Subject: Remote control robot dinosaur, 50,000 a year

Hello,

We sell toys for children from six up and want a remote control robot dinosaur for next autumn: a tyrannosaur with its own gamepad. We plan on 50,000 sets a year. The set may cost us €18 ex works, without cells.

It should drive forwards and backwards at 0.2 m/s or more and turn on the spot, on hard floors and, if possible, on short carpet. It should look at least 20° to each side, open its jaw by at least 25°, roar, and light up its eyes. We want it to look alive: body and tail should sway when it starts and stops, and children should be able to pose the arms.

For our shelf and carton the dinosaur must stay within 280 mm high, 400 mm long and 180 mm wide. The gamepad has to suit small hands: at most 170 x 120 x 40 mm. Both together, with cells, may weigh 1 kg. It must obey the gamepad from 4 m away, also when the child stands behind it.

Children will twist the head, hold the jaw shut and drop the toy off a low table. None of that may break it. A finger between the teeth must not feel more than 3 N.

Power comes from ordinary AA or AAA cells, with an hour of normal play from a set. The set has to pass EN 71 and EN IEC 62115. Battery covers must open only with a tool, and their screws must not get lost.

Please tell us how you would build it.

Kind regards,
Purchasing, toys

## Design

**What the brief asks of the machine**

I aim for 250 mm high, 355 mm long and 159 mm wide, and about 750 g with cells. My mass estimate is 160 g for the head, 260 g for the torso with cells, 130 g for each leg and 70 g for arms and tail. The hard cases are a child's hand on head, jaw and arms, and a fall. The €18 is tight for a toy with several motions, so repeated parts matter more than clever ones.

**Rolling instead of walking**

A walking biped must stand on one foot. The feet are 57 mm wide with their middles 51 mm from the centre line, so each inner edge ends 22.5 mm short of that line. Lifting one foot would tip the toy unless a further mechanism shifted its weight. So it rolls: one driven wheel in each foot, and a free roller under each middle toe, 82 mm further forward. Two separate drives also let it turn on the spot, which one motor on a common axle could not.

The tyre is 34 mm across. At 130 rpm it covers 130 / 60 × π × 34 = 231 mm/s. Each gear motor gives 33 mN m continuously, or 0.033 / 0.017 = 1.9 N at the floor. As far as the tyres grip, the pair pushes with 3.9 N against a weight of 7.4 N. The sole clears the floor by only 2 mm, which keeps the wheels hidden but limits carpet.

**One gear motor, used four times**

Feet, neck and jaw use the same drive: a 130-size brushed motor and three stages of 10 and 40 teeth, 64:1. The cost aim decides this. One set of moulds makes 200,000 gear cases a year, and the motor is a common bought part. A motor laid along the foot would need a crown, bevel or worm gear. Laid across it, motor and case take 25 + 15 = 40 mm, which fits the foot and needs only spur gears.

The gears are module 0.5 in acetal; the two cluster gears turn on 2 mm steel pins between nylon case and lid. At stall the output gives 135 mN m, so the last mesh carries 0.135 / 0.010 = 13.5 N. Across a 2.8 mm face that is 13.5 / (2.8 × 0.5 × 0.3) = 32 MPa, about half of acetal's yield stress of 65 MPa; in running it is 8 MPa, low enough for fatigue.

**A head that can be twisted**

Neck and jaw could share a motor through a linkage, but then the head could not bite while it looks aside. They get one each.

The neck adds a 10:32 stage. Bringing a 160 g head with a radius of gyration near 45 mm to 244°/s in 0.1 s takes 0.16 × 0.045² × 43 = 14 mN m. Friction and the leaning axis bring it to about 25 mN m. The drive could give 95 mN m; the danger is a child's hand driving it backwards. So a dog clutch with 30° flanks, pressed by a 9 N spring, sits before the last mesh. It should let go below 0.14 N m at the head. Friction on the flanks decides the value, so it must be measured.

An acetal collar carries the head. Its 26 mm flange rests on the torso's roof, and its gear, under the lower bearing, keeps it from tilting. Stops at 30° each way are moulded into skull and torso. A lobe on the collar closes a switch at straight ahead, so the controller can time each turn without an encoder.

**A jaw that cannot crush**

A direct drive would press a finger with motor torque. Here a cam only pushes a rocker open. The jaw follows by its weight, and a light spring closes both. With the jaw wide open the spring gives 5.2 N on a 15 mm arm, 78 N mm. At the rear fangs, 39 mm from the hinge, that is 2.0 N, before the jaw's weight is taken off. A hand that holds the jaw shut lifts the lever off the rocker and loads no gear.

To open, the cam pushes with at most 4.3 N at a throw of 6.1 mm: 26 mN m. Friction on its face adds up to 4.3 × 0.2 × 10.7 = 9, so the peak may briefly pass the 33 available continuously, but stays far below the 135 at stall.

**Sway without motors**

Motors for hips and tail would break the price. The torso rocks 10° each way on 22 mm acetal hip journals. One spring at each hip, 18 mm above the axis, holds it up. The body's moment is about 0.15 N m, so each spring carries 150 / (2 × 18) = 4.2 N and shortens by 1.1 mm. The tail has four joints of 10° each way on 2.5 mm steel pins, with a soft TPE tip. Each arm is drawn against the shoulder by a 6 N spring, so friction holds its pose: 6 × 0.3 × 9 = 16 N mm, against at most 0.34 × 30 = 10 N mm from its weight.

**Shells and processes**

At 50,000 a year injection moulding pays for every plastic shape. Torso, head, legs and arms are pairs of ABS halves, 1.6 to 1.8 mm thick, parted along the seam and joined by tapping screws into moulded bosses. Lenses are tinted polycarbonate, for light and impact. Claws and crown are separate pieces, so that they can be sprayed silver without masking. Shafts and tail pins are cold headed from wire, which wastes little steel. Springs are coiled; the key mat is pressed in silicone onto carbon pills.

**Power, control and leads**

Four AA cells lie two by two in the belly, where their weight is low. AAA cells would save room but give less than half the play. In the gamepad two AAA cells are enough and keep it slim. Control is infrared, because radio would add a module at each end and an approval. One receiver looks out of the chest and a second up through the back, for a child standing behind.

Each leg's two motor leads pass through a 5.2 × 7 mm hole on the hip axis. Eight leads run down the collar's 10 mm bore. At both places they lie near the axis and twist little. Keyed plugs end them on the main board. The controller cuts a stalled motor, with a resettable fuse behind it.

**Order of assembly and service**

The left torso half is the base. It takes leg and arm from outside, battery box, board and neck drive from the open side, then the head, still without its jaw. A screwed bracket holds drive and collar before the right half closes everything with six screws. Jaw and tail go on last, from outside. Each leg goes on turned by 4°, over its slack spring. Cells change through a screwed door, with a ribbon to pull them out. A repair to neck or hips means opening the torso.

**Check against the brief**

- Size: met. 355 mm long and 159 mm wide; 250 mm high, about 266 mm rocked fully back.
- Gamepad: met, about 149 × 107 × 35 mm.
- Mass: met by estimate, 750 + 110 = 860 g.
- Speed: met on fresh cells, 0.23 m/s; whether worn cells still give the 112 rpm that 0.2 m/s needs has to be measured before release. Turning on the spot: met on hard floors, where the acetal toe rollers can slide sideways: with half the weight on them they resist with 3.7 × 0.3 × 82 = 91 N mm, and the tyres grip with 3.7 × 0.6 × 51 = 113 N mm.
- Short carpet: to be tested, with 2 mm under the sole; if it drags, the soles must sit higher.
- Head: met, 30° each way to the stops. Turns are timed, so their accuracy is to be tested.
- Jaw: met, 30°. Bite at the teeth: met, 2.0 N; in the corner of the mouth, 21 mm from the hinge, it rises to 78 / 21 = 3.7 N, which misses the 3 N. Before release the jaw needs a weaker spring, with at most 3 × 21 / 15 = 4.2 N wide open, tolerance included, less what the jaw's weight adds when the toy is held upside down; whether that still lifts the jaw shut has to be tested. The model still has the 5.2 N spring.
- Roar, lit eyes, posable arms: met. Body and tail are free to sway; how far they do so at a start or stop is to be tested.
- Control from 4 m and from behind: to be tested, above all in sunlight.
- An hour of play: to be tested. Driving takes about 0.6 A, but everything at once takes 1.4 A.
- Twisted head and falls: to be tested. Held jaw: met, the hand loads no gear.
- Covers: met, each has a captive screw.
- EN 71 and EN IEC 62115: to be tested.
- €18: not costed; parts, moulds and assembly must be priced before release. The shared gear motor, infrared control, unpowered sway and moulded shells serve it.
- Next autumn: open, moulds and tests still need a schedule.

Some weak spots stay open. The gears run in plain bores without seals, so hair and sand can get in; a shield at each wheel isn't in the model yet and should be tried. The soft tail tip takes no common glue and needs a primer; the joint must be pull-tested. The gamepad's stop key works through software; only the slide switch cuts the power, so the controller must also halt the motors when the signal fails.

design.py (build123d, millimetres) builds the pieces and their assembly, and ends with product, the parts list, where each made piece names the folder of its shop programs. Part 1 of 4:

FILE: design.py
"""Remote-controlled robot tyrannosaur with its gamepad. It faces -y, +x is its left side, and the hips stand at y = 0."""
import math
from functools import cache

from build123d import *


# ---------------------------------------------------------------- axes
HIP = (0, 78)  # y, z
LEG_X = 51  # middle plane of a leg
NECK, NECK_TILT = (-57, 160), 20  # middle of the neck seam; the axis leans forward
JAW = (-74, 181)  # the jaw turns about the cheek lenses
SHOULDER, ARM_X = (-56, 139), 48  # ARM_X: the seam between an arm and its inner cover
TAIL_PINS = (79, 105, 131, 157)  # y of the upright tail joints
NECK_PLANE = Plane((0, *NECK), (1, 0, 0), (0, -math.sin(math.radians(NECK_TILT)), math.cos(math.radians(NECK_TILT))))  # its y points backward
HIP_SWING, NECK_SWING, TAIL_SWING = 10, 30, 10  # degrees each way
ARM_RANGE = (-6, 30)  # raised until just under the sweep of the open jaw, lowered until just over the thigh
JAW_RANGE = (-22, 8)  # shut to wide open

# ---------------------------------------------------------------- mouldings
WALL = 1.8
DRAFT = 1  # degrees
SEAM_DRAFT = 0.03  # least slope of a curved shell at its seam
GAP = 0.4  # between shells that move
NECK_GAP = 1  # between head and torso; the flange of the neck collar keeps it open
GROOVE = (0.8, 0.5)  # width and depth of a panel line

# ---------------------------------------------------------------- outer forms
# A form is (rings of points, creased columns, creased rings). Half forms begin and end each ring on the parting plane x = 0.
def neck_ring(r, high, lean=0):
    """Half a ring round the neck's axis; toward the side it rises by lean."""
    spots = [(0, -1.01 * r), *((r * math.sin(math.radians(a)), -r * math.cos(math.radians(a))) for a in range(30, 180, 30)), (0, 1.01 * r)]
    return [tuple(NECK_PLANE.from_local_coords((x, y, high + lean * x / r))) for x, y in spots]


SKULL = ([
    [(0, -155, 175), (13, -154, 175), (26, -150, 175.5), (39, -127, 175.8), (43, -101, 175.8), (38, -73, 175.8), (31, -46, 175.6), (18, -33, 175.4), (0, -28, 175)],
    [(0, -155, 194), (13, -154, 194), (26, -150, 194), (39, -127, 194), (44, -101, 194), (42, -73, 194), (34, -46, 194), (19, -31, 194), (0, -26, 194)],
    [(0, -154, 212), (12, -153, 212), (25, -149, 212), (37, -126, 212), (42, -101, 212), (41, -74, 212), (32, -49, 212), (18, -35, 212), (0, -30, 212)],
    [(0, -151, 229), (11, -150, 229), (23, -146, 229), (34, -124, 228), (39, -101, 228), (37, -77, 228), (28, -56, 228), (15, -44, 228), (0, -40, 228)],
    [(0, -139, 242), (9, -138, 242), (17, -135, 241.5), (29, -118, 241), (33, -99, 240.5), (31, -80, 240.5), (23, -64, 241), (12, -55, 241.5), (0, -52, 242)],
], (2,), (3,))
THROAT = ([
    neck_ring(30, NECK_GAP, 0.4),
    [(0, -92, 169), (16, -87, 169), (28, -76, 170), (32, -61, 172), (27, -46, 175), (15, -36, 178), (0, -33, 179)],
    [(0, -96, 193), (17, -91, 193), (29, -79, 193), (32, -64, 193), (27, -50, 193), (15, -41, 193), (0, -38, 193)],
], (), ())
LIP = [(-165, 194), (-149, 194), (-143, 183), (-141.5, 183), (-134, 191), (-123, 191), (-114.5, 178), (-113, 178), (-101, 187), (-80, 187), (-80, 160), (-165, 160)]  # two fangs a side
PALATE = [(-170, 199), (-126, 196), (-101, 187), (-80, 187), (-80, 160), (-170, 160)]  # the room under it
EYE, EYE_X = (-86, 220), 33
EYE_SOCKET = ([
    [(EYE_X, -108, 223), (EYE_X, -94, 206.5), (EYE_X, -80, 205.5), (EYE_X, -71, 214), (EYE_X, -71, 226), (EYE_X, -80, 234.5), (EYE_X, -94, 234)],
    [(45, -129, 228), (45, -96, 202), (45, -78, 201.5), (45, -67, 212), (45, -67, 228), (45, -78, 237), (45, -96, 237)],
], (1, 6), ())
CHEEK_X = 44
CROWN = ([
    [(0, -139, 236), (17, -135, 236), (28, -116, 236), (30, -95, 236), (28, -76, 236), (20, -60, 236), (0, -51, 236)],
    [(0, -132, 245), (15, -128.5, 245), (24, -112, 245), (26, -94, 245.5), (25, -77, 245.5), (17, -64, 245), (0, -57, 245)],
    [(0, -117, 248), (9, -115, 248), (13, -105, 248), (15, -93, 248.5), (15, -81, 248.5), (11, -72, 248), (0, -68, 248)],
    [(0, -108, 250), (5, -107, 250), (8, -100, 250), (10, -92, 250), (10, -85, 250), (7, -79, 250), (0, -77, 250)],
], (1,), (1, 2))
BROW = ([
    [(19, -111, 220), (21, -103, 238), (32, -107, 242), (38, -110, 240), (41.5, -120, 220)],
    [(19, -85, 220), (21, -78, 242), (30, -77, 250), (35.5, -77, 250), (45, -95, 222)],
    [(16, -66, 212), (17, -59, 237), (27, -56, 243), (33, -56, 242), (42, -68, 214)],
    [(12, -50, 200), (13, -38, 216), (24, -34, 218), (30, -34, 217), (37, -48, 200)],
], (1, 2, 3, 4), (1,))
BROW_EDGE = [(-170, 226), (-117, 226), (-90, 236), (-78, 235.5), (-64, 229), (-46, 215), (-37, 222), (0, 222)]  # lower edge of the brows
JAW_FORM = ([
    [(0, -141, 143), (11, -140, 143), (21, -136, 143), (28, -122, 143.5), (29, -105, 144.5), (28, -88, 145.5), (26, -70, 146.5), (0, -70, 146.5)],
    [(0, -150, 153), (13, -149, 153), (25, -144, 153), (35, -126, 154), (37, -106, 156), (37, -88, 160), (36, -69, 164), (0, -69, 164)],
    [(0, -156, 168), (14, -155, 168), (27, -151, 168), (38, -129, 171), (40.5, -107, 175), (41, -88, 180), (40, -68, 184), (0, -68, 184)],
], (2, 6), ())
JAW_SEAM = [(-170, 150), (-125, 150), (-102, 154.5), (-60, 171)]
TEETH = [(-170, 157), (-149.5, 157), (-148, 162), (-146.5, 162), (-138, 155.5), (-120, 166), (-118, 166), (-104, 161), (-95, 176), (-60, 176)]  # upper edge of the jaw
TORSO = ([
    neck_ring(31, 0, -0.4),
    neck_ring(35, -4),
    [(0, -84, 112), (18, -77, 115), (33.5, -65, 122), (39, -46.5, 133), (35, -27.5, 145.5), (19.5, -16, 153), (0, -11, 156.5)],
    [(0, -61.5, 77.5), (15.5, -55.5, 82), (26, -45.5, 92.5), (30.5, -30, 108.5), (28.5, -11.5, 127), (18, 1.5, 141), (0, 6.5, 146)],
    [(0, -22.5, 57.5), (15, -19, 61), (24.5, -11, 75), (27.5, 0.5, 95.5), (24.5, 13.5, 117.5), (15, 23, 133), (0, 27, 139)],
    [(0, 24.5, 60.5), (14.5, 26, 63.5), (24.5, 30.5, 76.5), (26, 36, 95), (23, 42.5, 115.5), (13, 47.5, 129), (0, 49, 132.5)],
    [(0, 72, 71), (9, 71.8, 74), (15.5, 71.7, 84), (18, 71.6, 99), (16, 71.7, 113), (9, 71.8, 123), (0, 72, 126)],
], (), (1,))
PANEL_LINES = (  # grooves round the neck, and between the armour plates of chest and belly
    [tuple(NECK_PLANE.from_local_coords((0, y, -5.6)))[1:] for y in (-42, 42)], [(-94, 142), (-77, 137.5), (-72.5, 138)], [(-74, 91), (-53, 87.5), (-37, 74)], [(-66, 77), (-47, 75), (-37, 69)])
SADDLE_PLATE = [(21, 155), (21, 133), (43, 126), (56.5, 125.5), (56.5, 155)]
HIP_ARCH = [(5, 131.5), (15, 130), (24, 125.5), (33, 118), (38, 111), (41, 102), (38, 101), (35.2, 109.5), (30.7, 115.8), (22.3, 122.8), (14, 127), (5, 128.3)]
SADDLE = ([
    [(0, -20, 135), (22, -19, 135), (11, -17, 156), (0, -18, 158)],
    [(0, 20, 121), (25, 20, 123), (12, 20, 146), (0, 20, 148)],
    [(0, 61, 112), (19, 59, 114), (9, 58, 136), (0, 59, 137)],
], (1, 2), (1,))
CAPE = ([
    [(0, -46, 128), (33, -45, 130), (27, -41, 156), (0, -42, 158)],
    [(0, -22, 120), (38, -22, 124), (33, -19, 151), (0, -19, 155)],
    [(0, 3, 118), (33, 2, 123), (30, 7, 141), (0, 8, 144)],
], (1, 2), ())
FLANK, FLANK_X = (-33, 125), 45
THIGH = ([  # the halves of a leg part on a plane
    [(0, -44, 30), (0, -56, 72), (0, -52, 89), (0, -38, 105), (0, -15, 118), (0, 12, 124), (0, 22, 119), (0, 16, 98), (0, -6, 56), (0, -20, 30)],
    [(9, -43.7, 30.3), (9, -55.5, 72), (9, -51.5, 89), (9, -37.5, 104.5), (9, -15, 117.5), (9, 12, 123.5), (9, 21, 118.5), (9, 15.5, 98), (9, -6.5, 56), (9, -20.3, 30.3)],
    [(17, -41, 31), (17, -53, 73), (17, -48, 87), (17, -34, 102), (17, -13, 114), (17, 11, 119), (17, 18, 117), (17, 14, 99), (17, -8, 57), (17, -22, 31)],
    [(22, -36, 32), (22, -48, 73), (22, -43, 86), (22, -31, 98), (22, -12, 107), (22, 9, 111), (22, 14, 110), (22, 11, 100), (22, -11, 58), (22, -25, 32)],
], (1, 5, 6, 7, 8, 9), (1, 2))
INNER_THIGH = ([
    THIGH[0][0],
    [(6, -43.7, 30.3), (6, -55.5, 72), (6, -51.5, 89), (6, -37.5, 104.5), (6, -15, 117.5), (6, 12, 123.5), (6, 21, 118.5), (6, 15.5, 98), (6, -6.5, 56), (6, -20.3, 30.3)],
    [(19, -38, 32), (19, -49, 73), (19, -43, 85), (19, -30, 98), (19, -12, 110), (19, 10, 115), (19, 17, 113), (19, 12, 99), (19, -10, 58), (19, -24, 32)],
], (1, 5, 6, 7, 8, 9), (1,))
SHIN = ([
    [(0, -30, 26), (0, -20, 100), (0, 18, 114), (0, 32, 97), (0, 35, 77), (0, 28, 55), (0, 21, 42), (0, 21, 26)],
    [(12, -29.5, 26.5), (12, -19.5, 99.5), (12, 18, 113.5), (12, 31.5, 97), (12, 34.5, 77), (12, 27.5, 55), (12, 20.5, 42), (12, 20.5, 26.5)],
    [(18, -28, 27), (18, -18, 98), (18, 15, 108), (18, 27, 94), (18, 29, 77), (18, 23, 56), (18, 17, 42), (18, 17, 27)],
], (1, 2, 5, 6, 7), (1,))
SOLE = 2  # the soles clear the floor
FOOT = ([
    [(0, -65, SOLE), (28.5, -64, SOLE + 0.4), (27.5, -48, 35.5), (0, -48.5, 36.5)],
    [(0, -29, SOLE), (28.5, -29, SOLE + 0.4), (27, -17, 38.5), (0, -17, 39.5)],
    [(0, 0, SOLE), (26.5, 0, SOLE + 0.4), (25.5, -6, 33), (0, -6, 34)],
    [(0, 40, SOLE), (24, 39, SOLE + 0.4), (23, 23, 31), (0, 24, 32)],
], (1, 2), (1, 2))
INSTEP = ([
    [(0, -69, SOLE + 0.5), (25, -68.5, SOLE + 0.9), (24, -54.5, 30), (0, -55, 31)],
    [(0, -56, SOLE + 0.5), (28, -55.5, SOLE + 0.9), (27, -41.5, 31), (0, -42, 32)],
], (1, 2), ())
ANKLE, ANKLE_X, HIP_X = (13, 30), 23, 26
MID_TOE = ([
    [(0, -107, -4), (0, -89, 31), (0, -74, 37), (0, -58, 39), (0, -40, 38), (0, -40, -4)],
    [(10.6, -98.5, -4), (9, -85, 28), (8.7, -71, 34), (8.6, -57, 36.5), (8.6, -40, 36), (10.6, -40, -4)],
], (1, 4, 5), ())
SIDE_TOE = ([
    [(0, -96, -4), (0, -88, 15), (0, -73, 25), (0, -50, 28), (0, -50, -4)],
    [(17, -93, -4), (16.5, -85, 14.5), (16, -72, 23.5), (16, -50, 26), (17, -50, -4)],
    [(23.7, -88, -4), (23.2, -81, 11), (23, -70, 19), (22.9, -50, 22), (23.7, -50, -4)],
], (3, 4), (1,))
UPPER_ARM = ([
    [(0, -72, 108), (0, -72, 141), (0, -60, 153), (0, -46, 156), (0, -34, 158), (0, -28, 146), (0, -45, 127), (0, -49, 110), (0, -60, 101)],
    [(8, -71.7, 108.6), (8, -71, 140.5), (8, -59.5, 152), (8, -46, 155.5), (8, -34.5, 157.3), (8, -28.7, 146), (8, -45.6, 127.5), (8, -49.7, 110.5), (8, -60, 101.8)],
    [(14.5, -69, 112), (14.5, -66, 138), (14.5, -57, 147), (14.5, -47, 151), (14.5, -37, 153), (14.5, -33, 146), (14.5, -49, 129), (14.5, -53, 113), (14.5, -61, 106)],
], (1, 4, 5, 6), ())
FOREARM = ([
    [(0, -100, 136), (0, -78, 140), (0, -67, 131), (0, -65, 105), (0, -78, 102), (0, -90, 109), (0, -98, 121)],
    [(12, -99, 135), (12, -78, 139), (12, -68, 130.5), (12, -66, 106), (12, -78, 103), (12, -89, 110), (12, -97, 121)],
    [(18.5, -93, 131), (18.5, -80, 134), (18.5, -72, 128), (18.5, -70, 110), (18.5, -79, 108.5), (18.5, -87, 114), (18.5, -92, 122)],
], (1, 2, 3), (1,))
ELBOW, FOREARM_LINE = (-71, 121), [(-101, 123), (-79, 124)]
HAND = ([
    [(0, -91, 132), (0, -106, 132), (0, -117, 124), (0, -121.5, 113), (0, -118, 101), (0, -110.5, 110), (0, -106, 98), (0, -96, 106), (0, -84, 113)],
    [(6, -91.2, 131.7), (6, -106, 131.7), (6, -116.7, 123.7), (5.5, -121.1, 113), (4.5, -117.8, 101.7), (5.5, -110.5, 110.5), (5, -106, 98.7), (6, -96, 106.4), (6, -84.4, 113.2)],
    [(13.5, -92.5, 129), (11.5, -104, 129), (9, -113, 122), (7.5, -117.5, 113.5), (6, -116.3, 105), (8, -110.5, 113), (7, -105.6, 102), (10, -97, 109), (12.5, -87, 114.5)],
], (4, 5, 6, 7, 8), (1,))
THUMB = (-88, 106)
TAIL = {66: (16, 72, 123), 105: (12.5, 79, 123), 131: (10, 86.5, 123), 157: (7, 95.5, 123)}  # y: half width, bottom and top under the bands
TAIL_CREASE = 110
TAIL_TIP = ((180, 7, 104, 126), (199, 3, 118, 128))  # y, half width, bottom, top

# ---------------------------------------------------------------- modelling helpers
def solve(rows):
    """The solution of linear equations; each row ends in its right side, a number or a Vector."""
    rows = [list(row) for row in rows]
    for i in range(len(rows)):
        rows[i] = [v * (1 / rows[i][i]) for v in rows[i]]
        rows = [row if k == i else [v - p * row[i] for v, p in zip(row, rows[i])] for k, row in enumerate(rows)]
    return [row[-1] for row in rows]


def handles(points):
    """Bezier handles of the curve that runs through the points."""
    n = len(points) - 1
    return solve([*(math.comb(n, j) * (i / n) ** j * (1 - i / n) ** (n - j) for j in range(n + 1)), p] for i, p in enumerate(points))


def patches(net, columns, rings):
    """The smooth faces between the creases of a net, each with the net's rows and columns that it covers, and its handles."""
    count, half = len(net[0]), abs(net[-1][0].X) + abs(net[-1][-1].X) < 1e-3
    across = sorted({0, *columns, count - half, count})
    along = sorted({0, *rings, len(net) - 1})
    for i0, i1 in zip(along, along[1:]):
        for j0, j1 in zip(across, across[1:]):
            rows, cols = range(i0, i1 + 1), [j % count for j in range(j0, j1 + 1)]
            lines = [handles([net[i][j] for j in cols]) for i in rows]
            for end, near in ((0, 1), (-1, -2)):  # a half form leaves its parting plane with draft
                if half and len(cols) > 2 and cols[end] == end % count:
                    for i, line in zip(rows, lines):
                        inward, reach = (net[i][-1 - end] - line[end]).normalized(), line[near] - line[end]
                        line[near] += inward * max(SEAM_DRAFT * reach.X - reach.dot(inward), 0)
            grid = [handles(line) for line in zip(*lines)]
            yield Face.make_bezier_surface(grid), rows, cols, grid


def sculpt(form, wall=0.0, open_ends=()):
    """The solid of a form, with flat ends."""
    rings, columns, creases = form
    net = [[Vector(p) for p in ring] for ring in rings]
    middles = [sum(ring, Vector()) / len(ring) for ring in net]
    turns = [sum((a.cross(b) for a, b in zip(ring, ring[1:] + ring[:1])), Vector()).normalized() for ring in net]
    way = math.copysign(1, turns[0].dot(middles[1] - middles[0]))
    pushes = {(i, j): [(Vector(1, 0, 0), 0, 1e8)] * (p.X == 0) for i, ring in enumerate(net) for j, p in enumerate(ring)}
    for face, rows, cols, _ in patches(net, columns, creases):
        if any(net[i][j].X for i in rows for j in cols):
            for a, i in enumerate(rows):
                for b, j in enumerate(cols):
                    pushes[i, j].append((face.normal_at(b / (len(cols) - 1), a / (len(rows) - 1)) * way, -wall, 1))
    for end, out in ((0, -way), (-1, way)):
        normal, stays = turns[end] * out, end in open_ends or not any(p.X for p in net[end])
        for j, p in enumerate(net[end]):
            pushes[end % len(net), j].append((normal, (middles[end] - p).dot(normal) - wall * (not stays), 1e8))
    for (i, j), push in pushes.items():
        sums = [[sum(w * tuple(n)[r] * tuple(n)[c] for n, _, w in push) + 0.01 * (r == c) for c in range(3)] + [sum(w * tuple(n)[r] * d for n, d, w in push)] for r in range(3)]
        moved = net[i][j] + Vector(solve(sums))
        net[i][j] = Vector(moved.X * (net[i][j].X != 0), moved.Y, moved.Z)
    faces, rims = [], ([], [])
    for face, rows, cols, grid in patches(net, columns, creases):
        faces.append(face if any(net[i][j].X for i in rows for j in cols) else Face(face.outer_wire()))
        for end, rim in zip((0, -1), rims):
            if end % len(net) in rows:
                rim.append(Edge.make_bezier(*(line[end] for line in grid)))
    return Solid(Shell(faces + [Face(Wire(rim)) for rim in rims])).fix()


def side(x=0.0):
    """The sketch plane across the robot at x: its x is the robot's y, its y the robot's z."""
    return Plane.YZ.offset(x)


def grown(outline, by):
    """A polygon with every side moved outward."""
    points = [Vector(p) for p in outline]
    sides = list(zip(points, points[1:] + points[:1]))
    turn = math.copysign(1, sum(a.cross(b).Z for a, b in sides))
    normals = [(b - a).normalized().cross(Vector(0, 0, turn)) for a, b in sides]
    return [p + (a + b) * (by / (1 + a.dot(b))) for p, a, b in zip(points, normals[-1:] + normals, normals)]


def both(half):
    """An outline from its right half."""
    return [*half, *((-y, z) for y, z in half[::-1])]


def prism(outline, plane, depth, draft=0.0):
    """A polygon drawn out from a plane (backward if depth is negative); it shrinks by its draft."""
    near = grown(outline, 0)
    far = [p + Vector(0, 0, depth) for p in grown(outline, -abs(depth) * math.tan(math.radians(draft)))]
    sides = [[a, b, d, c] for a, b, c, d in zip(near, near[1:] + near[:1], far, far[1:] + far[:1])]
    return Solid(Shell([Face(Wire.make_polygon([plane.from_local_coords(p) for p in loop])) for loop in (near, far, *sides)])).fix()


def slab(u0, u1, v0, v1, plane, depth, draft=0.0):
    """A rectangle drawn out from a plane."""
    return prism([(u0, v0), (u1, v0), (u1, v1), (u0, v1)], plane, depth, draft)


def block(x0, x1, y0, y1, z0, z1):
    return Solid.make_box(abs(x1 - x0), abs(y1 - y0), abs(z1 - z0), Plane((min(x0, x1), min(y0, y1), min(z0, z1))))


def turned(profile, plane=Plane.XY, at=(0, 0)):
    """A profile of (radius, height) revolved about the plane's normal through at."""
    frame = Plane(plane.from_local_coords(at), plane.x_dir, plane.z_dir)
    face = Face(Wire.make_polygon([frame.from_local_coords((r, 0, h)) for r, h in profile]))
    return Solid.revolve(face, 360, Axis(frame.origin, frame.z_dir))


def post(d, start, end, plane=Plane.XY, at=(0, 0), draft=0.0):
    """A round post or hole, d across at start; toward end it narrows by its draft."""
    return turned([(0, start), (d / 2, start), (d / 2 - abs(end - start) * math.tan(math.radians(draft)), end), (0, end)], plane, at)


def polar(centre, r, angle):
    return centre[0] + r * math.cos(math.radians(angle)), centre[1] + r * math.sin(math.radians(angle))


def sector(inner, outer, span, web=0.0):
    """A piece of a ring about the origin, its middle on +x."""
    with BuildSketch() as shape:
        Circle(outer)
        Circle(inner, mode=Mode.SUBTRACT)
        tip = (web / 2 / math.sin(math.radians(span / 2)), 0)
        Polygon(tip, polar(tip, 60, -span / 2), polar(tip, 60, span / 2), align=None, mode=Mode.INTERSECT)
        fillet(shape.vertices(), 0.7)
    return shape.face()


def flipped(shape):
    return shape.mirror(Plane.YZ)

# ---------------------------------------------------------------- bought parts
SCREW, SMALL_SCREW = (2.6, 10), (2.2, 6.5)  # pan-head tapping screws: d, length
PILOT, SMALL_PILOT = 2.1, 1.75
SCREW_HOLE, SMALL_HOLE = 2.9, 2.5
PIN = 2
MOTOR_D, MOTOR_FLATS, MOTOR_L, MOTOR_SHAFT = 20.1, 15.1, 25, 9  # 130 size
MOTOR_TAB = 0.33 * MOTOR_D
AA, AAA = (14.3, 50.3), (10.3, 44.3)  # IEC R6 and R03
SPEAKER_D = 28
SWITCH, SWITCH_LEVER, SWITCH_TRAVEL = (12.7, 6.9, 8), (4, 3, 4), 4
DOOR_SCREW, DOOR_NUT = (2.5, 1.9, 5, 8), (3.5, 3)  # captive M2.5 screw: thread, neck, length of the neck, length; its knurled insert nut: outside, length
CLUTCH_WASHER = (1.7, 4, 0.3)  # ISO 7089 M1.6: bore, outside, thickness
DETECTOR, DETECTOR_EAR = (5, 5.6, 4.5), (5, 1.5)  # a detector switch's case; length and thickness of the ear behind it
DETECTOR_SCREW = DETECTOR[0] + DETECTOR_EAR[0] / 2  # behind its face
PLUNGER_D, PLUNGER_OUT, PLUNGER_TRAVEL = 2, 2.7, 2
PILL = (3, 0.5)  # conductive rubber under a key
UP = (Align.CENTER, Align.CENTER, Align.MIN)


def cross_recess(d, floor):
    return [block(-a * d, a * d, -b * d, b * d, floor, floor + d) for a, b in ((0.55, 0.125), (0.125, 0.55))]


def make_screw(d, length):
    head, high = 1.9 * d, 0.83 * d
    with BuildPart() as screw:
        add(turned([(0, -length), (0.1 * d, -length), (d / 2, 0.8 * d - length), (d / 2, 0), (head / 2, 0), (head / 2, 0.58 * high), (head / 3, high), (0, high)]))
        add(cross_recess(d, 0.46 * high), mode=Mode.SUBTRACT)
    return screw.part


def make_door_screw():
    d, neck, plain, length = DOOR_SCREW
    with BuildPart() as screw:
        add(turned([(0, -length), (neck / 2, -length), (d / 2, 0.3 - length), (d / 2, -plain), (neck / 2, -plain), (neck / 2, 0), (d, 0), (d, 1.2), (1.6, 2), (0, 2)]))
        add(cross_recess(d, 0.9), mode=Mode.SUBTRACT)
    return screw.part


def make_door_nut():
    outside, length = DOOR_NUT
    with BuildPart() as nut:
        add(post(outside, 0, -length))
        add(post(DOOR_SCREW[0], 0, -length), mode=Mode.SUBTRACT)
    return nut.part


def make_pin(d, length):
    with BuildPart() as pin:
        Cylinder(d / 2, length, align=UP)
        chamfer(pin.edges().filter_by(GeomType.CIRCLE), d / 10)
    return pin.part


def make_ring(bore, outside, high):
    """A washer, or a coil spring at its fitted length."""
    with BuildPart() as ring:
        Cylinder(outside / 2, high, align=UP)
        Cylinder(bore / 2, high, align=UP, mode=Mode.SUBTRACT)
    return ring.part


def can(grow, start, end, at=0):
    """The motor's section, its flats facing along x."""
    return post(MOTOR_D + 2 * grow, start, end, at=(at, 0)) & block(at - MOTOR_FLATS / 2 - grow, at + MOTOR_FLATS / 2 + grow, -20, 20, start, end)


def make_motor():
    with BuildPart() as motor:
        add(Rot(0, 0, 90) * can(0, 5 - MOTOR_L, 0))
        fillet(motor.faces().sort_by(Axis.Z)[-1].edges(), 0.9)
        add(Rot(0, 0, 90) * can(-0.5, -MOTOR_L, 5 - MOTOR_L))  # end cap
        add(post(6.1, -MOTOR_L - 1.5, 1.6))  # both bearings
        add(post(PIN + 0.04, -2.6, 2), mode=Mode.SUBTRACT)
        with Locations((MOTOR_TAB, 0, -MOTOR_L - 3), (-MOTOR_TAB, 0, -MOTOR_L - 3)):
            Box(0.4, 0.1 * MOTOR_D, 3, align=UP)  # terminals
    return motor.part


def make_motor_shaft():
    with BuildPart() as shaft:
        add(post(PIN, -2.5, MOTOR_SHAFT))
        chamfer(shaft.edges().group_by(Axis.Z)[-1], 0.2)
    return shaft.part


def make_cell(d, length):
    with BuildPart() as cell:
        Cylinder(d / 2, length - 1.2, align=UP)
        chamfer(cell.edges().filter_by(GeomType.CIRCLE), 0.4)
        add(post(0.36 * d, length - 1.2, length))
    return cell.part


def make_led(d):
    with BuildPart() as led:
        Cylinder(d / 2, 1.72 * d, align=UP)
        fillet(led.edges().group_by(Axis.Z)[-1], d / 2 - 0.15)
        Cylinder(d / 2 + 0.4, 1, align=UP)
        add(block(-1.5, 1.5, -0.25, 0.25, -4, 0))  # leads
    return led.part


def make_speaker():
    with BuildPart() as speaker:
        add(turned([(0, -5), (6.75, -5), (6.75, -3.2), (11, -3.2), (SPEAKER_D / 2, -1.4), (SPEAKER_D / 2, 0), (12, 0), (5, -1.6), (0, -0.8)]))
        add(block(-4, 4, -10.5, -7.5, -3.8, -3))  # solder pads
    return speaker.part


def make_switch():
    with BuildPart() as switch:
        Box(*SWITCH, align=UP)
        with Locations((0, 0, SWITCH[2])):
            Box(SWITCH_LEVER[0] + SWITCH_TRAVEL + 0.2, SWITCH_LEVER[1] + 0.2, 2, mode=Mode.SUBTRACT)
        with GridLocations(4.7, 0, 3, 1):
            Box(1.2, 0.4, 6.4)  # terminals
    return switch.part


def make_switch_lever():
    with BuildPart() as lever:
        with Locations((-SWITCH_TRAVEL / 2, 0, SWITCH[2] - 0.95)):
            Box(*SWITCH_LEVER[:2], SWITCH_LEVER[2] + 0.95, align=UP)
    return lever.part


def make_detector():
    """It lies on z = 0; its plunger stands out of the face x = 0."""
    (long, wide, high), (ear, thick) = DETECTOR, DETECTOR_EAR
    with BuildPart() as switch:
        add([block(-long, 0, -wide / 2, wide / 2, 0, high), block(-long - ear, -long, -wide / 2, wide / 2, 0, thick)])
        add([block(-3.1, -1.9, y - 0.15, y + 0.15, high, high + 2) for y in (-1.4, 1.4)])  # terminals
        add(post(SMALL_HOLE, 0, thick, at=(-DETECTOR_SCREW, 0)), mode=Mode.SUBTRACT)
        add([post(PLUNGER_D + 0.1, -2, 0, side(), (0, high / 2)), post(PLUNGER_D + 1.1, -2 - PLUNGER_TRAVEL, -1, side(), (0, high / 2))], mode=Mode.SUBTRACT)
    return switch.part


def make_plunger():
    middle = (0, DETECTOR[2] / 2)
    with BuildPart() as plunger:
        add(post(PLUNGER_D, -1, PLUNGER_OUT, side(), middle))
        fillet(plunger.edges().group_by(Axis.X)[-1], PLUNGER_D / 2 - 0.02)
        add(post(PLUNGER_D + 1, -2, -1, side(), middle))
    return plunger.part


def make_pill():
    with BuildPart() as pill:
        Cylinder(PILL[0] / 2, PILL[1], align=UP)
    return pill.part

# ---------------------------------------------------------------- gear motor, 64:1; one in each foot, one for the neck, one for the jaw
# Its output axis is z; the motor seats on z = 0 from below, three stages further along x.
MODULE, PINION_TEETH, WHEEL_TEETH, SHIFT = 0.5, 10, 40, 0.3
STAGE = MODULE * (PINION_TEETH + WHEEL_TEETH) / 2  # between two shafts
MOTOR_AT = 3 * STAGE
CASE_R, CASE_WALL, CASE_H = 12.6, 1.6, 15
LID_Z = CASE_H - CASE_WALL
FACE, OUTPUT_FACE, CLUSTER_H = 2, 2.8, 5.2  # width of a wheel and of the last one, height of wheel and pinion together
LEVELS = (9, 6.6, 3.8)  # underside of the wheel on the output shaft and on each pin
GEAR_PIN, GEAR_PIN_Z = 12, 1.5  # length, foot; a pin is shut in between case and lid
PIN_SEAT, PIN_BORE = PIN + 0.05, PIN + 0.12
CASE_EAR = (-15.4, 0)
CASE_SCREWS = (CASE_EAR, (MOTOR_AT + 6.4, 7))
AXLE_D, AXLE_Z = 2.5, (-9.4, 14.6)
AXLE_BORE, AXLE_PRESS = AXLE_D + 0.12, AXLE_D - 0.06  # a knurl stands 0.1 proud all round
HUB_Z = (-9, -2)  # where a wheel or cam sits on the axle
JOURNAL_D, JOURNAL_Z = 3.2, (HUB_Z[1], LEVELS[0])  # runs in the case: a knurl passes its bearing freely, and wheel and gear are pressed up to its shoulders
GEAR_KNURL = (LEVELS[0] + 0.3, LEVELS[0] + OUTPUT_FACE + 0.5)  # under the output gear
PINION_Z = 3  # foot of the motor's pinion
BARB = (4.4, 6.35, MOTOR_FLATS / 2 + 0.1, 2.5)  # window's inner edge, barb's tip, arm's face, half width


def teeth(module, count, shift, start, end, phase=0.0):
    """A spur gear with 20 degree involute flanks, thinned for backlash; a tooth stands at phase."""
    pitch, pressure = module * count / 2, math.radians(20)
    base, root, tip = pitch * math.cos(pressure), pitch + module * (shift - 1.25), pitch + module * (shift + 0.9 if shift > 0 else shift + 1)
    involute = lambda angle: math.tan(angle) - angle
    half = lambda r: (math.pi / 2 + 2 * shift * math.tan(pressure) - 0.1) / count + involute(pressure) - involute(math.acos(min(base / r, 1)))
    radii = (root, (max(root, base) + tip) / 2 - 0.2 * module, tip)
    flanks = []
    for k in range(count):
        middle = math.radians(phase) + 2 * math.pi * k / count
        spots = lambda way: [Vector(r * math.cos(middle + way * half(r)), r * math.sin(middle + way * half(r)), start) for r in radii]
        flanks += [spots(-1), spots(1)[::-1]]
    edges = [edge for flank, after in zip(flanks, flanks[1:] + flanks[:1]) for edge in (Edge.make_three_point_arc(*flank), Edge.make_line(flank[-1], after[0]))]
    return Solid.extrude(Face(Wire(edges)), (0, 0, end - start))


def case_outline(r, start, end, draft=DRAFT):
    """The case's round-ended outline, r at start."""
    far = r - abs(end - start) * math.tan(math.radians(draft))
    return Solid.make_loft([Wire([
        Edge.make_line((0, -q, z), (MOTOR_AT, -q, z)), Edge.make_three_point_arc((MOTOR_AT, -q, z), (MOTOR_AT + q, 0, z), (MOTOR_AT, q, z)),
        Edge.make_line((MOTOR_AT, q, z), (0, q, z)), Edge.make_three_point_arc((0, q, z), (-q, 0, z), (0, -q, z))]) for q, z in ((r, start), (far, end))], ruled=True)


def barb_windows():
    """The room under the two barbs that hold the motor, open through the case's floor."""
    return [slab(*sorted(MOTOR_AT + way * x for x in (BARB[0], BARB[2])), -BARB[3], BARB[3], Plane.XY.offset(-MOTOR_L - 0.05), MOTOR_L + CASE_WALL + 0.5, -0.6) for way in (1, -1)]


def make_gear_case():
    with BuildPart() as case:
        add(case_outline(CASE_R, 0, LID_Z, 0.6))
        add(post(6, 0, LID_Z, at=CASE_EAR, draft=0.6))
        add(slab(CASE_EAR[0], -CASE_R + 1, -1.8, 1.8, Plane.XY, LID_Z, 0.6))
        add(case_outline(CASE_R - CASE_WALL, LID_Z, CASE_WALL, 0.6), mode=Mode.SUBTRACT)
        add(post(5.2, 1, LID_Z, at=CASE_SCREWS[1], draft=0.6))
        add(post(6.4, 1, JOURNAL_Z[1] - 0.15, draft=DRAFT))  # output bearing; its top takes the output gear's thrust
        add(slab(0, 4, -4, 4, Plane.XY.offset(LEVELS[1] - GAP), OUTPUT_FACE, -DRAFT), mode=Mode.SUBTRACT)  # half of it is lower, where the next wheel passes
        for k in (1, 2):
            add(post(4, 1, LEVELS[k] - 0.15, at=(k * STAGE, 0), draft=DRAFT))
            add(post(PIN_SEAT, GEAR_PIN_Z, CASE_H, at=(k * STAGE, 0)), mode=Mode.SUBTRACT)
        add(post(JOURNAL_D + 0.12, -1, CASE_H), mode=Mode.SUBTRACT)
        add(post(6.2, -1, 3, at=(MOTOR_AT, 0)), mode=Mode.SUBTRACT)  # centres the motor's boss
        for at in CASE_SCREWS:
            add(post(SMALL_PILOT + 0.06, LID_Z, CASE_WALL, at=at, draft=0.6), mode=Mode.SUBTRACT)
        for way in (1, -1):  # sprung arms on the motor's flats, and a cheek each side of them
            arm = [(BARB[2], 0.5), (BARB[2] + 1.9, 0.5), (BARB[2] + 1.2, -MOTOR_L - 2.4), (BARB[2], -MOTOR_L - 2.4), (BARB[1], -MOTOR_L - 0.6), (BARB[1], -MOTOR_L - 0.05), (BARB[2], -MOTOR_L - 0.05)]
            add(prism([(MOTOR_AT + way * x, z) for x, z in arm], Plane.XZ.offset(-BARB[3]), 2 * BARB[3]) & slab(0, 60, 0.05 - BARB[3], BARB[3] - 0.05, Plane.XY.offset(0.6), -30, 0.6))
            for y in (3.8, -6.2):
                add(slab(*sorted(MOTOR_AT + way * x for x in (BARB[2] - 0.05, BARB[2] + 1.6)), y, y + 2.4, Plane.XY.offset(0.5), -8, 0.6))
        add(barb_windows(), mode=Mode.SUBTRACT)
    return case.part


def make_gear_lid():
    with BuildPart() as lid:
        add(case_outline(CASE_R - 0.1, LID_Z, CASE_H))
        add(post(5.8, LID_Z, CASE_H, at=CASE_EAR, draft=DRAFT))
        add(block(CASE_EAR[0], -CASE_R + 1, -1.7, 1.7, LID_Z, CASE_H))
        for y in (CASE_R - CASE_WALL - 0.05, 1.25 + CASE_WALL - CASE_R):
            add(block(STAGE, MOTOR_AT, y - 1.2, y, LID_Z - 1, LID_Z))  # lips locate it in the case
        add(post(6, LID_Z, LEVELS[0] + OUTPUT_FACE + 0.95))
        for k in (1, 2):
            add(post(4, LID_Z, LEVELS[k] + CLUSTER_H + 0.15, at=(k * STAGE, 0), draft=DRAFT))
            add(post(PIN_SEAT, 0, GEAR_PIN_Z + GEAR_PIN + 0.2, at=(k * STAGE, 0)), mode=Mode.SUBTRACT)
        add(post(AXLE_BORE, 0, CASE_H), mode=Mode.SUBTRACT)
        for at in CASE_SCREWS:
            add(post(SMALL_HOLE, 0, CASE_H, at=at), mode=Mode.SUBTRACT)
    return lid.part


def press_bore(d, mouth, end):
    """The bore of a hub that is pressed on a knurl, with a lead-in at its mouth."""
    return turned([(0, mouth), (d / 2 + 0.15, mouth), (d / 2, mouth + math.copysign(0.5, end - mouth)), (d / 2, end), (0, end)])


def make_motor_pinion():
    deep = MOTOR_SHAFT - PINION_Z
    with BuildPart() as pinion:
        add(teeth(MODULE, PINION_TEETH, SHIFT, 0, deep + 1, 180 / PINION_TEETH))
        add(press_bore(PIN - 0.04, 0, deep), mode=Mode.SUBTRACT)  # blind: it is pressed on until the shaft's end meets the floor
    return pinion.part


def make_cluster_gear():
    with BuildPart() as gear:
        add(teeth(MODULE, WHEEL_TEETH, -SHIFT, 0, FACE))
        add(teeth(MODULE, PINION_TEETH, SHIFT, FACE, CLUSTER_H, 180 / PINION_TEETH))
        add(turned([(0, 0), (PIN_BORE / 2 + 0.2, 0), (PIN_BORE / 2, 0.2), (PIN_BORE / 2, CLUSTER_H), (0, CLUSTER_H)]), mode=Mode.SUBTRACT)
    return gear.part


def make_output_gear():
    with BuildPart() as gear:
        add(teeth(MODULE, WHEEL_TEETH, -SHIFT, 0, OUTPUT_FACE))
        add(post(6, OUTPUT_FACE, OUTPUT_FACE + 0.8))
        add(press_bore(AXLE_PRESS, 0, OUTPUT_FACE + 0.8), mode=Mode.SUBTRACT)
    return gear.part


def stepped(*steps):
    """The profile of a headed shaft from steps of (d, start, end), with both ends chamfered."""
    corners = [(d / 2, z) for d, *ends in steps for z in ends]
    (r0, z0), (r1, z1) = corners[0], corners[-1]
    return [(0, z0), (r0 - 0.3, z0), (r0, z0 + 0.3), *corners[1:-1], (r1, z1 - 0.3), (r1 - 0.3, z1), (0, z1)]


AXLE_STEPS = [(AXLE_D, AXLE_Z[0], JOURNAL_Z[0]), (JOURNAL_D, *JOURNAL_Z), (AXLE_D, JOURNAL_Z[1], AXLE_Z[1])]


def make_axle():
    with BuildPart() as axle:
        add(turned(stepped(*AXLE_STEPS)))
    return axle.part

# ---------------------------------------------------------------- screw joints between half shells
# Screws are listed as {(y, z): reach}: the well runs that far into the other half, where the boss meets it.
WELL, WELL_WALL, BOSS = 5.6, 1.3, 5
REACH, LUG = 7, 2  # usual reach; the tab of a trim piece, clamped between well and boss
DRIVE_X = 5  # a gear case that lies across the robot has its motor's seat this far from the parting plane


def well(at, reach, grow=0.0):
    """The bore that the screw's head goes down; grown, the tube round it."""
    return post(WELL + 2 * grow, WALL - reach - grow * WALL / WELL_WALL, 60, side(), at, -0.6)


def well_collar(at, reach):
    """It finds the boss."""
    return turned([(BOSS / 2 + 0.1, -reach), (4, -reach), (3.9, -reach - 1), (BOSS / 2 + 0.3, -reach - 1)], side(), at)


def boss(at, top, d=BOSS, pilot=PILOT):
    """A boss along x that starts at top, cored down to the wall."""
    lean = 45 * math.tan(math.radians(0.6))
    return turned([(pilot / 2 + 0.04, top), (d / 2, top), (d / 2 + lean, top + 45), (pilot / 2 + 0.04 - lean, top + 45)], side(), at)


def long_boss(at, top, d=BOSS, pilot=PILOT):
    """A boss that stands far off the wall: its core pin ends at ten diameters."""
    return [boss(at, top, d, pilot), post(pilot + 1, top + 10 * pilot, top + 45, side(), at)]


def well_half(skin, room, ribs, screws, lugs=()):
    """A half shell on +x through which the screws go in."""
    tubes = [well(at, reach, WELL_WALL) for at, reach in screws.items()]
    with BuildPart() as half:
        add(skin)
        add(room.cut(*ribs, *tubes), mode=Mode.SUBTRACT)
        add([tube & block(-20, 0, -300, 300, -300, 300) for tube in tubes])
        for at, reach in screws.items():
            if at not in lugs:
                add(well_collar(at, reach))
        add([well(at, reach) for at, reach in screws.items()], mode=Mode.SUBTRACT)
        add([post(SCREW_HOLE, -reach, 3 - reach, side(), at) for at, reach in screws.items()], mode=Mode.SUBTRACT)
    return half.part


def boss_half(skin, room, ribs, screws, lugs=()):
    """A half shell on +x that takes the screws."""
    with BuildPart() as half:
        add(skin)
        add(room.cut(*ribs, *(boss(at, reach + LUG * (at in lugs)) for at, reach in screws.items())), mode=Mode.SUBTRACT)
    return half.part


def handed(part, flip):
    with BuildPart() as piece:
        add(part)
        if flip:
            mirror(about=Plane.YZ, mode=Mode.REPLACE)
    return piece.part


def whole(half):
    return half + flipped(half)


def rib(a, b, top, thick=1.1, depth=45):
    """A rib from a to b in (y, z) that ends at x = top and thickens toward the wall."""
    a, b = Vector(a), Vector(b)
    across = Vector(0, 0, thick / 2).cross((b - a).normalized())
    return prism([a + across, b + across, b - across, a - across], side(top), depth, -0.6)


def notch(y0, y1, z0, z1, depth):
    """An opening in a half shell's rim, depth into it."""
    return slab(y0, y1, z0, z1, side(depth), -depth - 1, -DRAFT)


def lead_in(outline, x):
    """The flared mouth of a pocket in ribs: from the outline at x it opens toward the seam."""
    return prism(outline, side(x), -6, -20)


def panel_line(line, form, depth=45):
    """A groove in a form, along a line of (y, z)."""
    return prism([*line, *((y, z + GROOVE[0]) for y, z in line[::-1])], side(-1), depth, -0.6) - sculpt(form, GROOVE[1])


def detector_place(at, turn):
    """A detector switch on the robot's middle plane, its face at at, its plunger pointing by turn."""
    return Location(Plane((DETECTOR[2] / 2, *at), (0, *polar((0, 0), 1, turn)), (-1, 0, 0)))


def detector_boss(at, turn):
    return long_boss(polar(at, -DETECTOR_SCREW, turn), DETECTOR[2] / 2, 4.4, SMALL_PILOT)


def along_case(at, tilt, u, v):
    """(y, z) of a point of a gear case that lies across the robot, its output at at and its motor ahead, raised by tilt."""
    c, s = math.cos(math.radians(tilt)), math.sin(math.radians(tilt))
    return at[0] - u * c + v * s, at[1] + u * s + v * c


def case_plane(at, tilt, way=1):
    """Where such a gear case lies, its lid toward x times way."""
    y, z = along_case((0, 0), tilt, 1, 0)
    return Plane((way * DRIVE_X, *at), (0, y, z), (way, 0, 0))


def cradle(at, tilt):
    """Ribs that take the lid of such a gear case."""
    spot, top = lambda u, v: along_case(at, tilt, u, v), DRIVE_X + CASE_H - 4
    ribs = [rib(spot(u, -15.5), spot(u, 15.5), top) for u in (8, 30)] + [rib(spot(-14.5, -6), spot(MOTOR_AT + 14.5, -6), top)]
    pocket = case_plane(at, tilt) * case_outline(CASE_R + 0.05, CASE_H + 0.03, 0, -0.6)
    heads = [case_plane(at, tilt) * post(6.4, CASE_H + 2.2, 0, at=screw, draft=-DRAFT) for screw in (*CASE_SCREWS, (CASE_SCREWS[1][0], -CASE_SCREWS[1][1]))]
    return [r.cut(pocket, *heads) for r in ribs]


def keeper(at, tilt, u, v0, v1, thick=1.1, depth=50):
    """A rib of the other half that holds the gear case in its cradle."""
    return rib(along_case(at, tilt, u, v0), along_case(at, tilt, u, v1), 0.03 - DRIVE_X, thick, depth)


# ---------------------------------------------------------------- lenses
HIP_LENS, CHEEK_LENS, SMALL_LENS, EYE_LENS = 31, 25, 18.5, 26
SEAT = 3  # depth of a lens's seat
LENS_DOME, EYE_DOME = (SEAT - 0.2, 1.2), (1.6, 4)  # height of the rim, and of the crown above it


def ring(at, base, face, x, inset):
    """The raised ring round a lens, its face at x."""
    return turned([(0, 0), (base / 2 + 0.7 - inset, 0), (base / 2 - inset, x - 3 - inset / 2), (face / 2 - inset / 2, x - inset), (0, x - inset)], side(), at)


def seat(at, lens, x, inset):
    """The recess for a lens."""
    recess = post(lens + 0.25 + 2 * inset, x - SEAT - inset, 60, side(), at, -1.5)
    if inset:
        return recess
    spokes = [Pos(0, *at) * Rot(angle, 0, 0) * block(x - SEAT - 1, x - SEAT + 0.8, 0, lens / 2 - 3, -0.6, 0.6) for angle in (90, 210, 330)]  # a hub and spokes show through the lens
    return recess.cut(*spokes, post(lens / 3.5, 0, x - SEAT + 1.2, side(), at))


def lens_form(d, high, crown, inset=0.0):
    with BuildPart() as lens:
        with BuildSketch(Plane.XZ):
            with BuildLine():
                r, edge, top = d / 2 - inset, high - 0.7 * inset, high + crown - inset
                sag = ((r - 0.1) ** 2 + (top - edge) ** 2) / (2 * (top - edge))
                Polyline((0, top), (0, 0), (r, 0), (r - 0.1, edge))
                RadiusArc((r - 0.1, edge), (0, top), -sag)
            make_face()
        revolve(axis=Axis.Z)
    return lens.part


def make_lens(d, dome=LENS_DOME):
    with BuildPart() as lens:
        add(lens_form(d, *dome))
        add(lens_form(d, *dome, 1.3), mode=Mode.SUBTRACT)
    return lens.part


def rivet(x, y, z):
    """A small dome on a face that looks toward +x."""
    return turned([(0, x - 1), (1.9, x - 1), (1.7, x + 0.3), (1.1, x + 0.9), (0, x + 1.1)], side(), (y, z))


# ---------------------------------------------------------------- legs; x is measured from a leg's middle plane
TYRE_D, TYRE_W, RIM_D = 34, 6, 29
DRIVE = (3, TYRE_D / 2)  # the drive wheel's axle
ROLLER, ROLLER_D, ROLLER_W, ROLLER_PIN = (-79, 7), 14, 7, 12  # free wheel under the middle toe, and the length of its pin
TOE_SCREW, TOE_REACH = (-55, 11), 3.5  # it stands before the gear case
LEG_SCREWS = {TOE_SCREW: TOE_REACH, (26, 11): REACH, (-43, 72): REACH, (22, 92): 4, (5, 109): REACH}
HIP_FACE = 20  # the leg's flat against the torso
HIP_SCREWS = [(HIP[0] + y, HIP[1]) for y in (-6.3, 6.3)]
HIP_PEGS, HIP_PEG_D = [(HIP[0], HIP[1] + z) for z in (-7, 7)], 3  # of the connector: they centre and clock the leg
# A hip's spring drops slack into its window; the body's weight, which lies before the hips, squeezes it until the body stands upright, and lets it sway
HIP_SPRING = dict(wire=0.7, outer=5, active_coils=8, free_length=17.1, fitted_length=16, ends="closed")
HIP_SPRING_Z = HIP[1] + 18
HIP_PAD = [(-12, 63), (12, 63), (24.5, 73), (24.5, 81), (15, 87), (13, 101), (-13, 101), (-15, 87), (-24.5, 81), (-24.5, 73)]
HIP_LUG, HIP_LUG_R, HIP_LUG_H = 8, 19, 2.3  # two lugs run in slots of the torso and end the swing
LEAD_WAY = (5.2, 7)  # through the hip: a motor's plug passes
THIGH_RIVETS = [(-38, 82), (-44, 78), (-38, 76)]
ANKLE_NOTCH = [(-8, 42), (1, 12), (21, 13), (31, 42)]
FOOT_DENT = [(-12, 28), (-17, 20), (-9, 20)]
TOE_SLOT = [(-72, 5.9), (-45, 5.9), (-45, 32.8), (-49.5, 34.4), (-49.5, 37), (-72, 37)]
WHEEL_SLOT = (4.8, 12.5)  # half width, half length
STUB_D, STUB_L = 6, 4  # a drive wheel's hub runs on in a bearing of the outer leg
ANKLE_BAND = [(-60, 26), (-60, 46), (-25, 42), (-12, 48), (0, 48), (0, 26)]  # the thigh's plate ends above it
KNEE_PAD = [(-49.5, 45), (-51.9, 53), (-49.5, 55), (-46.5, 45)]
THIGH_RECESS, RECESS_X = [(-60, 85), (-60, 60), (-46, 54), (-31, 56), (-28, 70), (-35, 87)], 14  # in the inner thigh, round its screw
SHIN_RIVETS, INNER_STUD = [(26, 85), (26, 79)], (-25, 47)
SHIN_ARC, SHIN_SLOT = (26.5, 42, 40), [(-3, 57), (-7.5, 49), (-6.6, 48.5), (-2.1, 56.5)]  # grooves; the arc's radius about the hip, middle and span
HEEL_STEP = [(27, 0), (27, SOLE + 1.6), (45, SOLE + 1.6), (45, 0)]
HEEL_LINE = [(17.6, 14), (20.4, 1), (21.2, 1), (18.4, 14)]
TOE_CAP = [(-1, -92), (8.3, -87), (8.2, -45), (-1, -45)]  # (x, y) of the plate on the middle claw


def trough(face, inset, way):
    """Half of the window in which a hip's spring lies, sunk into a flat at x = face. Toward y times way it is longer, so that it takes the free spring."""
    fitted, room, z = HIP_SPRING["fitted_length"] / 2, HIP_SPRING["free_length"] + 0.2, HIP_SPRING["outer"] / 2 + 0.2 + inset * 0.7
    ends = sorted(HIP[0] + way * y for y in (-fitted - inset * 0.7, room - fitted + inset * 0.7))
    return slab(*ends, HIP_SPRING_Z - z, HIP_SPRING_Z + z, side(face - 2.4 - inset * 0.7), 10)


def thigh(outer, inset):
    form = THIGH if outer else INNER_THIGH
    with BuildPart() as plate:
        add(sculpt(form, inset))
        add(prism(grown(ANKLE_BAND, inset), side(-1), 30, -0.6) - sculpt(form, inset + 1), mode=Mode.SUBTRACT)
        if not outer:
            add(prism(grown(THIGH_RECESS, inset), side(RECESS_X - inset), 12, -10), mode=Mode.SUBTRACT)
    return plate.part


def shin(outer, inset):
    radius, middle, span = SHIN_ARC
    with BuildPart() as plate:
        add(sculpt(SHIN, inset))
        if outer and not inset:
            arc = Location(side(18 - GROOVE[1])) * Location((*HIP, 0), middle) * Solid.extrude(sector(radius - 0.8, radius + 0.8, span), (0, 0, 1))
            add([arc, prism(SHIN_SLOT, side(18 - GROOVE[1]), 1)], mode=Mode.SUBTRACT)
            add([rivet(18, *at) for at in SHIN_RIVETS])
    return plate.part

@cache
def leg_body(outer, inset=0.0):
    """The outer or inner half of a leg, solid, on +x."""
    with BuildPart() as leg:
        add([thigh(outer, inset), shin(outer, inset), sculpt(FOOT, inset), sculpt(INSTEP, inset)])
        floor = 19.5 if outer else 23.2
        add([prism(grown(ANKLE_NOTCH, inset), side(floor - inset), 12, -3), prism(grown(HEEL_STEP, inset), side(-1), 30, -DRAFT)], mode=Mode.SUBTRACT)
        add(ring(ANKLE, 27, 23, ANKLE_X if outer else floor + 1.5, inset))
        if outer:
            add(ring(HIP, 43, 37, HIP_X, inset))
            add([seat(HIP, HIP_LENS, HIP_X, inset), seat(ANKLE, SMALL_LENS, ANKLE_X, inset), prism(grown(FOOT_DENT, inset / 2), side(25.9 - inset), 5, -10)], mode=Mode.SUBTRACT)
        else:
            add(prism(grown(HIP_PAD, -inset), side(HIP_FACE - inset), -8, -10))
            add([post(HIP_LUG - 2 * inset, HIP_FACE - 3, HIP_FACE + HIP_LUG_H - inset, side(), polar(HIP, HIP_LUG_R, turn)) for turn in (0, 180)])
            add(trough(HIP_FACE, inset, 1), mode=Mode.SUBTRACT)
        if not inset:
            add(prism(KNEE_PAD, side(), 6, 3))
            add(slab(ANKLE[0] - 7, ANKLE[0] - 1, 12, 19, side(floor - 0.5), 2.5 if outer else 1.7, 15))  # piston under the ankle
            add([rivet(22, *at) for at in THIGH_RIVETS] if outer else post(6.5, 18, 20.5, side(), INNER_STUD, 25))
        if outer and not inset:
            add([post(4.4, HIP_X - SEAT - 0.5, HIP_X, side(), polar(HIP, 12, turn)) for turn in (30, 150)], mode=Mode.SUBTRACT)  # two spots show through the hip's lens
            add(prism(HEEL_LINE, side(23), 5) - sculpt(FOOT, GROOVE[1]), mode=Mode.SUBTRACT)
    return leg.part


def leg_notches(outer):
    """Where the wheel and the toes' tab pass through the rim."""
    wheel = notch(DRIVE[0] - WHEEL_SLOT[1], DRIVE[0] + WHEEL_SLOT[1], 0, SOLE + 2.6, WHEEL_SLOT[0])
    return [wheel, prism(TOE_SLOT, side(TOE_REACH + LUG + 0.4), -8, -DRAFT)] if outer else [wheel]


@cache
def leg_outer():
    start, r = 0.6 - DRIVE_X - HUB_Z[0], STUB_D / 2 + 0.1
    bearing = turned([(r + 0.5, start), (r + 1.5, start), (r + 1.9, start + 36), (r - 0.36, start + 36), (r + 0.02, start + 0.6)], side(), DRIVE)
    with BuildPart() as half:
        add(boss_half(leg_body(True), leg_body(True, WALL), [keeper(DRIVE, 0, 21, -15, 11, 1.5), bearing], LEG_SCREWS, [TOE_SCREW]))
        add(keeper(DRIVE, 0, 21, -11, 11, 1.5, DRIVE_X - 0.03))
        add(leg_notches(True), mode=Mode.SUBTRACT)
    return half.part


@cache
def leg_inner():
    ribs = cradle(DRIVE, 0) + [boss(at, HIP_FACE - 9.5) for at in HIP_SCREWS]
    leads = Pos(0, *HIP) * block(0, 30, *(way * size / 2 for size in LEAD_WAY for way in (-1, 1)))
    with BuildPart() as half:
        add(well_half(leg_body(False), leg_body(False, WALL), ribs, LEG_SCREWS, [TOE_SCREW]))
        add([post(PILOT, HIP_FACE - 9.5, 30, side(), at) for at in HIP_SCREWS] + [leads], mode=Mode.SUBTRACT)
        add([post(HIP_PEG_D + 0.1, HIP_FACE - WALL, HIP_FACE, side(), at) for at in HIP_PEGS], mode=Mode.SUBTRACT)
        add(post(5.4, DRIVE_X + CASE_H, DRIVE_X + CASE_H + 2, side(), along_case(DRIVE, 0, *CASE_EAR)), mode=Mode.SUBTRACT)  # clears the head of the gear case's screw
        add(leg_notches(False), mode=Mode.SUBTRACT)
    return half.part


def make_left_outer_leg():
    return handed(leg_outer(), False)


def make_right_outer_leg():
    return handed(leg_outer(), True)


def make_left_inner_leg():
    return handed(leg_inner(), True)


def make_right_inner_leg():
    return handed(leg_inner(), False)


def make_drive_wheel():
    start, end = HUB_Z
    with BuildPart() as wheel:
        stub = [(0, start - STUB_L), (STUB_D / 2 - 0.5, start - STUB_L), (STUB_D / 2 - 0.04, start - STUB_L + 0.5), (STUB_D / 2 + 0.06, end - 1.8)]
        add(turned([*stub, (RIM_D / 2 - 1.7, end - 1.8), (RIM_D / 2 - 1.6, start), (RIM_D / 2 - 0.4, start), (RIM_D / 2 - 0.1, start + 0.4), (RIM_D / 2, end - 1), (RIM_D / 2 + 1, end - 1), (RIM_D / 2 + 1, end), (0, end)]))
        add(press_bore(AXLE_PRESS, end, start - STUB_L), mode=Mode.SUBTRACT)
        with PolarLocations(8, 5):
            with Locations((0, 0, end - 4.8)):
                Box(10.4, 1.1, 3, align=UP)
    return wheel.part


def make_tyre():
    with BuildPart() as tyre:
        add(make_ring(RIM_D - 1.2, TYRE_D, TYRE_W))  # stretched over the rim
        fillet(tyre.edges().filter_by(GeomType.CIRCLE).group_by(SortBy.RADIUS)[-1], 1)
    return tyre.part


def make_roller():
    r, w = ROLLER_D / 2, ROLLER_W / 2
    with BuildPart() as roller:
        half = [(AXLE_D / 2 + 0.1, w), (2.6, w), (2.7, 0.9), (r - 1.7, 0.9), (r - 1.6, w - 0.5), (r - 0.4, w - 0.5), (r - 0.05, w - 1)]
        add(turned([*half, (r, 0), *((q, -h) for q, h in half[::-1])]))
    return roller.part


def make_roller_pin():
    return make_pin(AXLE_D, ROLLER_PIN)


TOE_BACK = [(-70.3, 0), (-55.2, 31.2), (-50.7, 31.8), (-44.5, 45), (-20, 45), (-20, 0)]  # where the claws meet the instep


def toe_body(inset=0.0):
    cap = [] if inset else [sculpt(MID_TOE, -0.7) & prism(TOE_CAP, Plane.XY.offset(22), 20, DRAFT) & block(0, 20, -100, -40, 0, 50)]
    return whole(sculpt(MID_TOE, inset) + [sculpt(SIDE_TOE, inset), *cap])


def roller_bore():
    """The way of the roller's pin, from the inner side."""
    return turned([(0, 6.5), (AXLE_PRESS / 2, 6.5), (AXLE_PRESS / 2, -7), (2, -7), (2, -50), (0, -50)], side(), ROLLER)


@cache
def toes():
    y, z = TOE_SCREW
    cheeks = [slab(*sorted((way * 3.9, way * 5.7)), ROLLER[0] - 4.5, ROLLER[0] + 4.5, Plane.XY.offset(SOLE + 1), 36, -0.6) for way in (1, -1)]
    web = slab(TOE_REACH + 0.1, TOE_REACH + LUG - 0.1, -71.5, y + 5, Plane.XY.offset(z - 5), 36, -0.6)
    with BuildPart() as claws:
        add(toe_body())
        add(toe_body(WALL).cut(*cheeks), mode=Mode.SUBTRACT)
        add([prism(TOE_BACK, side(-40), 80), block(-40, 40, -120, 0, -10, SOLE)], mode=Mode.SUBTRACT)
        add(web & toe_body(WALL / 2))  # screwed between the leg's halves
        add([post(SCREW_HOLE, TOE_REACH - 1, 12, side(), TOE_SCREW), roller_bore()], mode=Mode.SUBTRACT)
    return claws.part


def make_left_toes():
    return handed(toes(), False)


def make_right_toes():
    return handed(toes(), True)

# ---------------------------------------------------------------- head
SNOUT_SCREW, CROWN_SCREW, NAPE_SCREW = (-137, 209), (-124, 229), (-38.9, 174.6)
SKULL_SCREWS = {SNOUT_SCREW: REACH, CROWN_SCREW: REACH, (-106, 198): 19, NAPE_SCREW: 0.5}
SKULL_LUGS = (SNOUT_SCREW, CROWN_SCREW)
SKULL_RIVETS = [(32.6, -54, 212), (29.4, -47, 210), (33.3, -51, 205)]  # centres of the domes
BROW_SLASHES = [((36.7, -64.5, 234.5), (35.4, -57, 231)), ((33.4, -47.5, 225), (32.1, -41.5, 221))]
# Behind, the crown is held by a sprung arm, whose groove snaps over a lip in the skull
CROWN_ARM, ARM_GROOVE = (7, -71.2, -68.9, 230), (0.8, 234.2, 236.4)  # half width, front, back and tip; depth, bottom and top
SNOUT_SIDE = [(24.5, 180), (23.5, 212), (21.5, 228.5), (16.5, 239.3), (-1, 239.7)]  # (x, z) of the snout's edge: its creases are seams
SNOUT_BACK = [(-147.5, 180), (-146.5, 212), (-143.5, 228), (-134, 239), (-133, 250), (-170, 250), (-170, 180)]
JAW_DRIVE, JAW_TILT = (-53, 202), 30  # the cam's axle
# The cam and a spring work a rocker, on which the jaw's lever hangs by its weight: a hand that shuts the jaw loads no gear, and only the spring bites
JAW_PIN, JAW_BORE = (3, 30), 3.15
LEVER_W, ROCKER_W, LEVER_PLAY = 7, 3.4, 0.3  # half widths
LEVER_BACK, FOLLOWER = 4.5, 7  # behind the pivot: where the lever bears on the rocker, and the rocker on the cam
FORK_Z, ROCKER_H = JAW[1] - 7, 31  # where the lever's ears begin; the rocker's height above the pivot
FOOT_Y, FOOT_Z = -126, 147.2  # tip and sole of the lever's foot
LEVER_BELLY, LEVER_TOP = [(-103, FOOT_Z), (-75, 164)], [(-81.5, 168.5), (-98, 157.9)]  # they meet the ends of the throat's slot, and stop the jaw
FOOT_SCREW, FOOT_SCREW_Z = (0, -120), FOOT_Z - 1.6  # holds the jaw on the lever, from below
JAW_SPRING = dict(wire=0.6, outer=7, active_coils=14, free_length=31.5, fitted_length=19, ends="closed")
JAW_SPRING_AT = (JAW[0] - 4, JAW[1] + 15)  # its seat on the rocker
JAW_SCREWS = [(0, -133), (25, -102), (-25, -102)]
LINER_FLOOR = 3.8  # above the seam
COLLAR_D, COLLAR_FLATS, COLLAR_BORE = 20, 14, 10
CAM_GAP = 1  # from a cam's lobe to the face of its detector switch
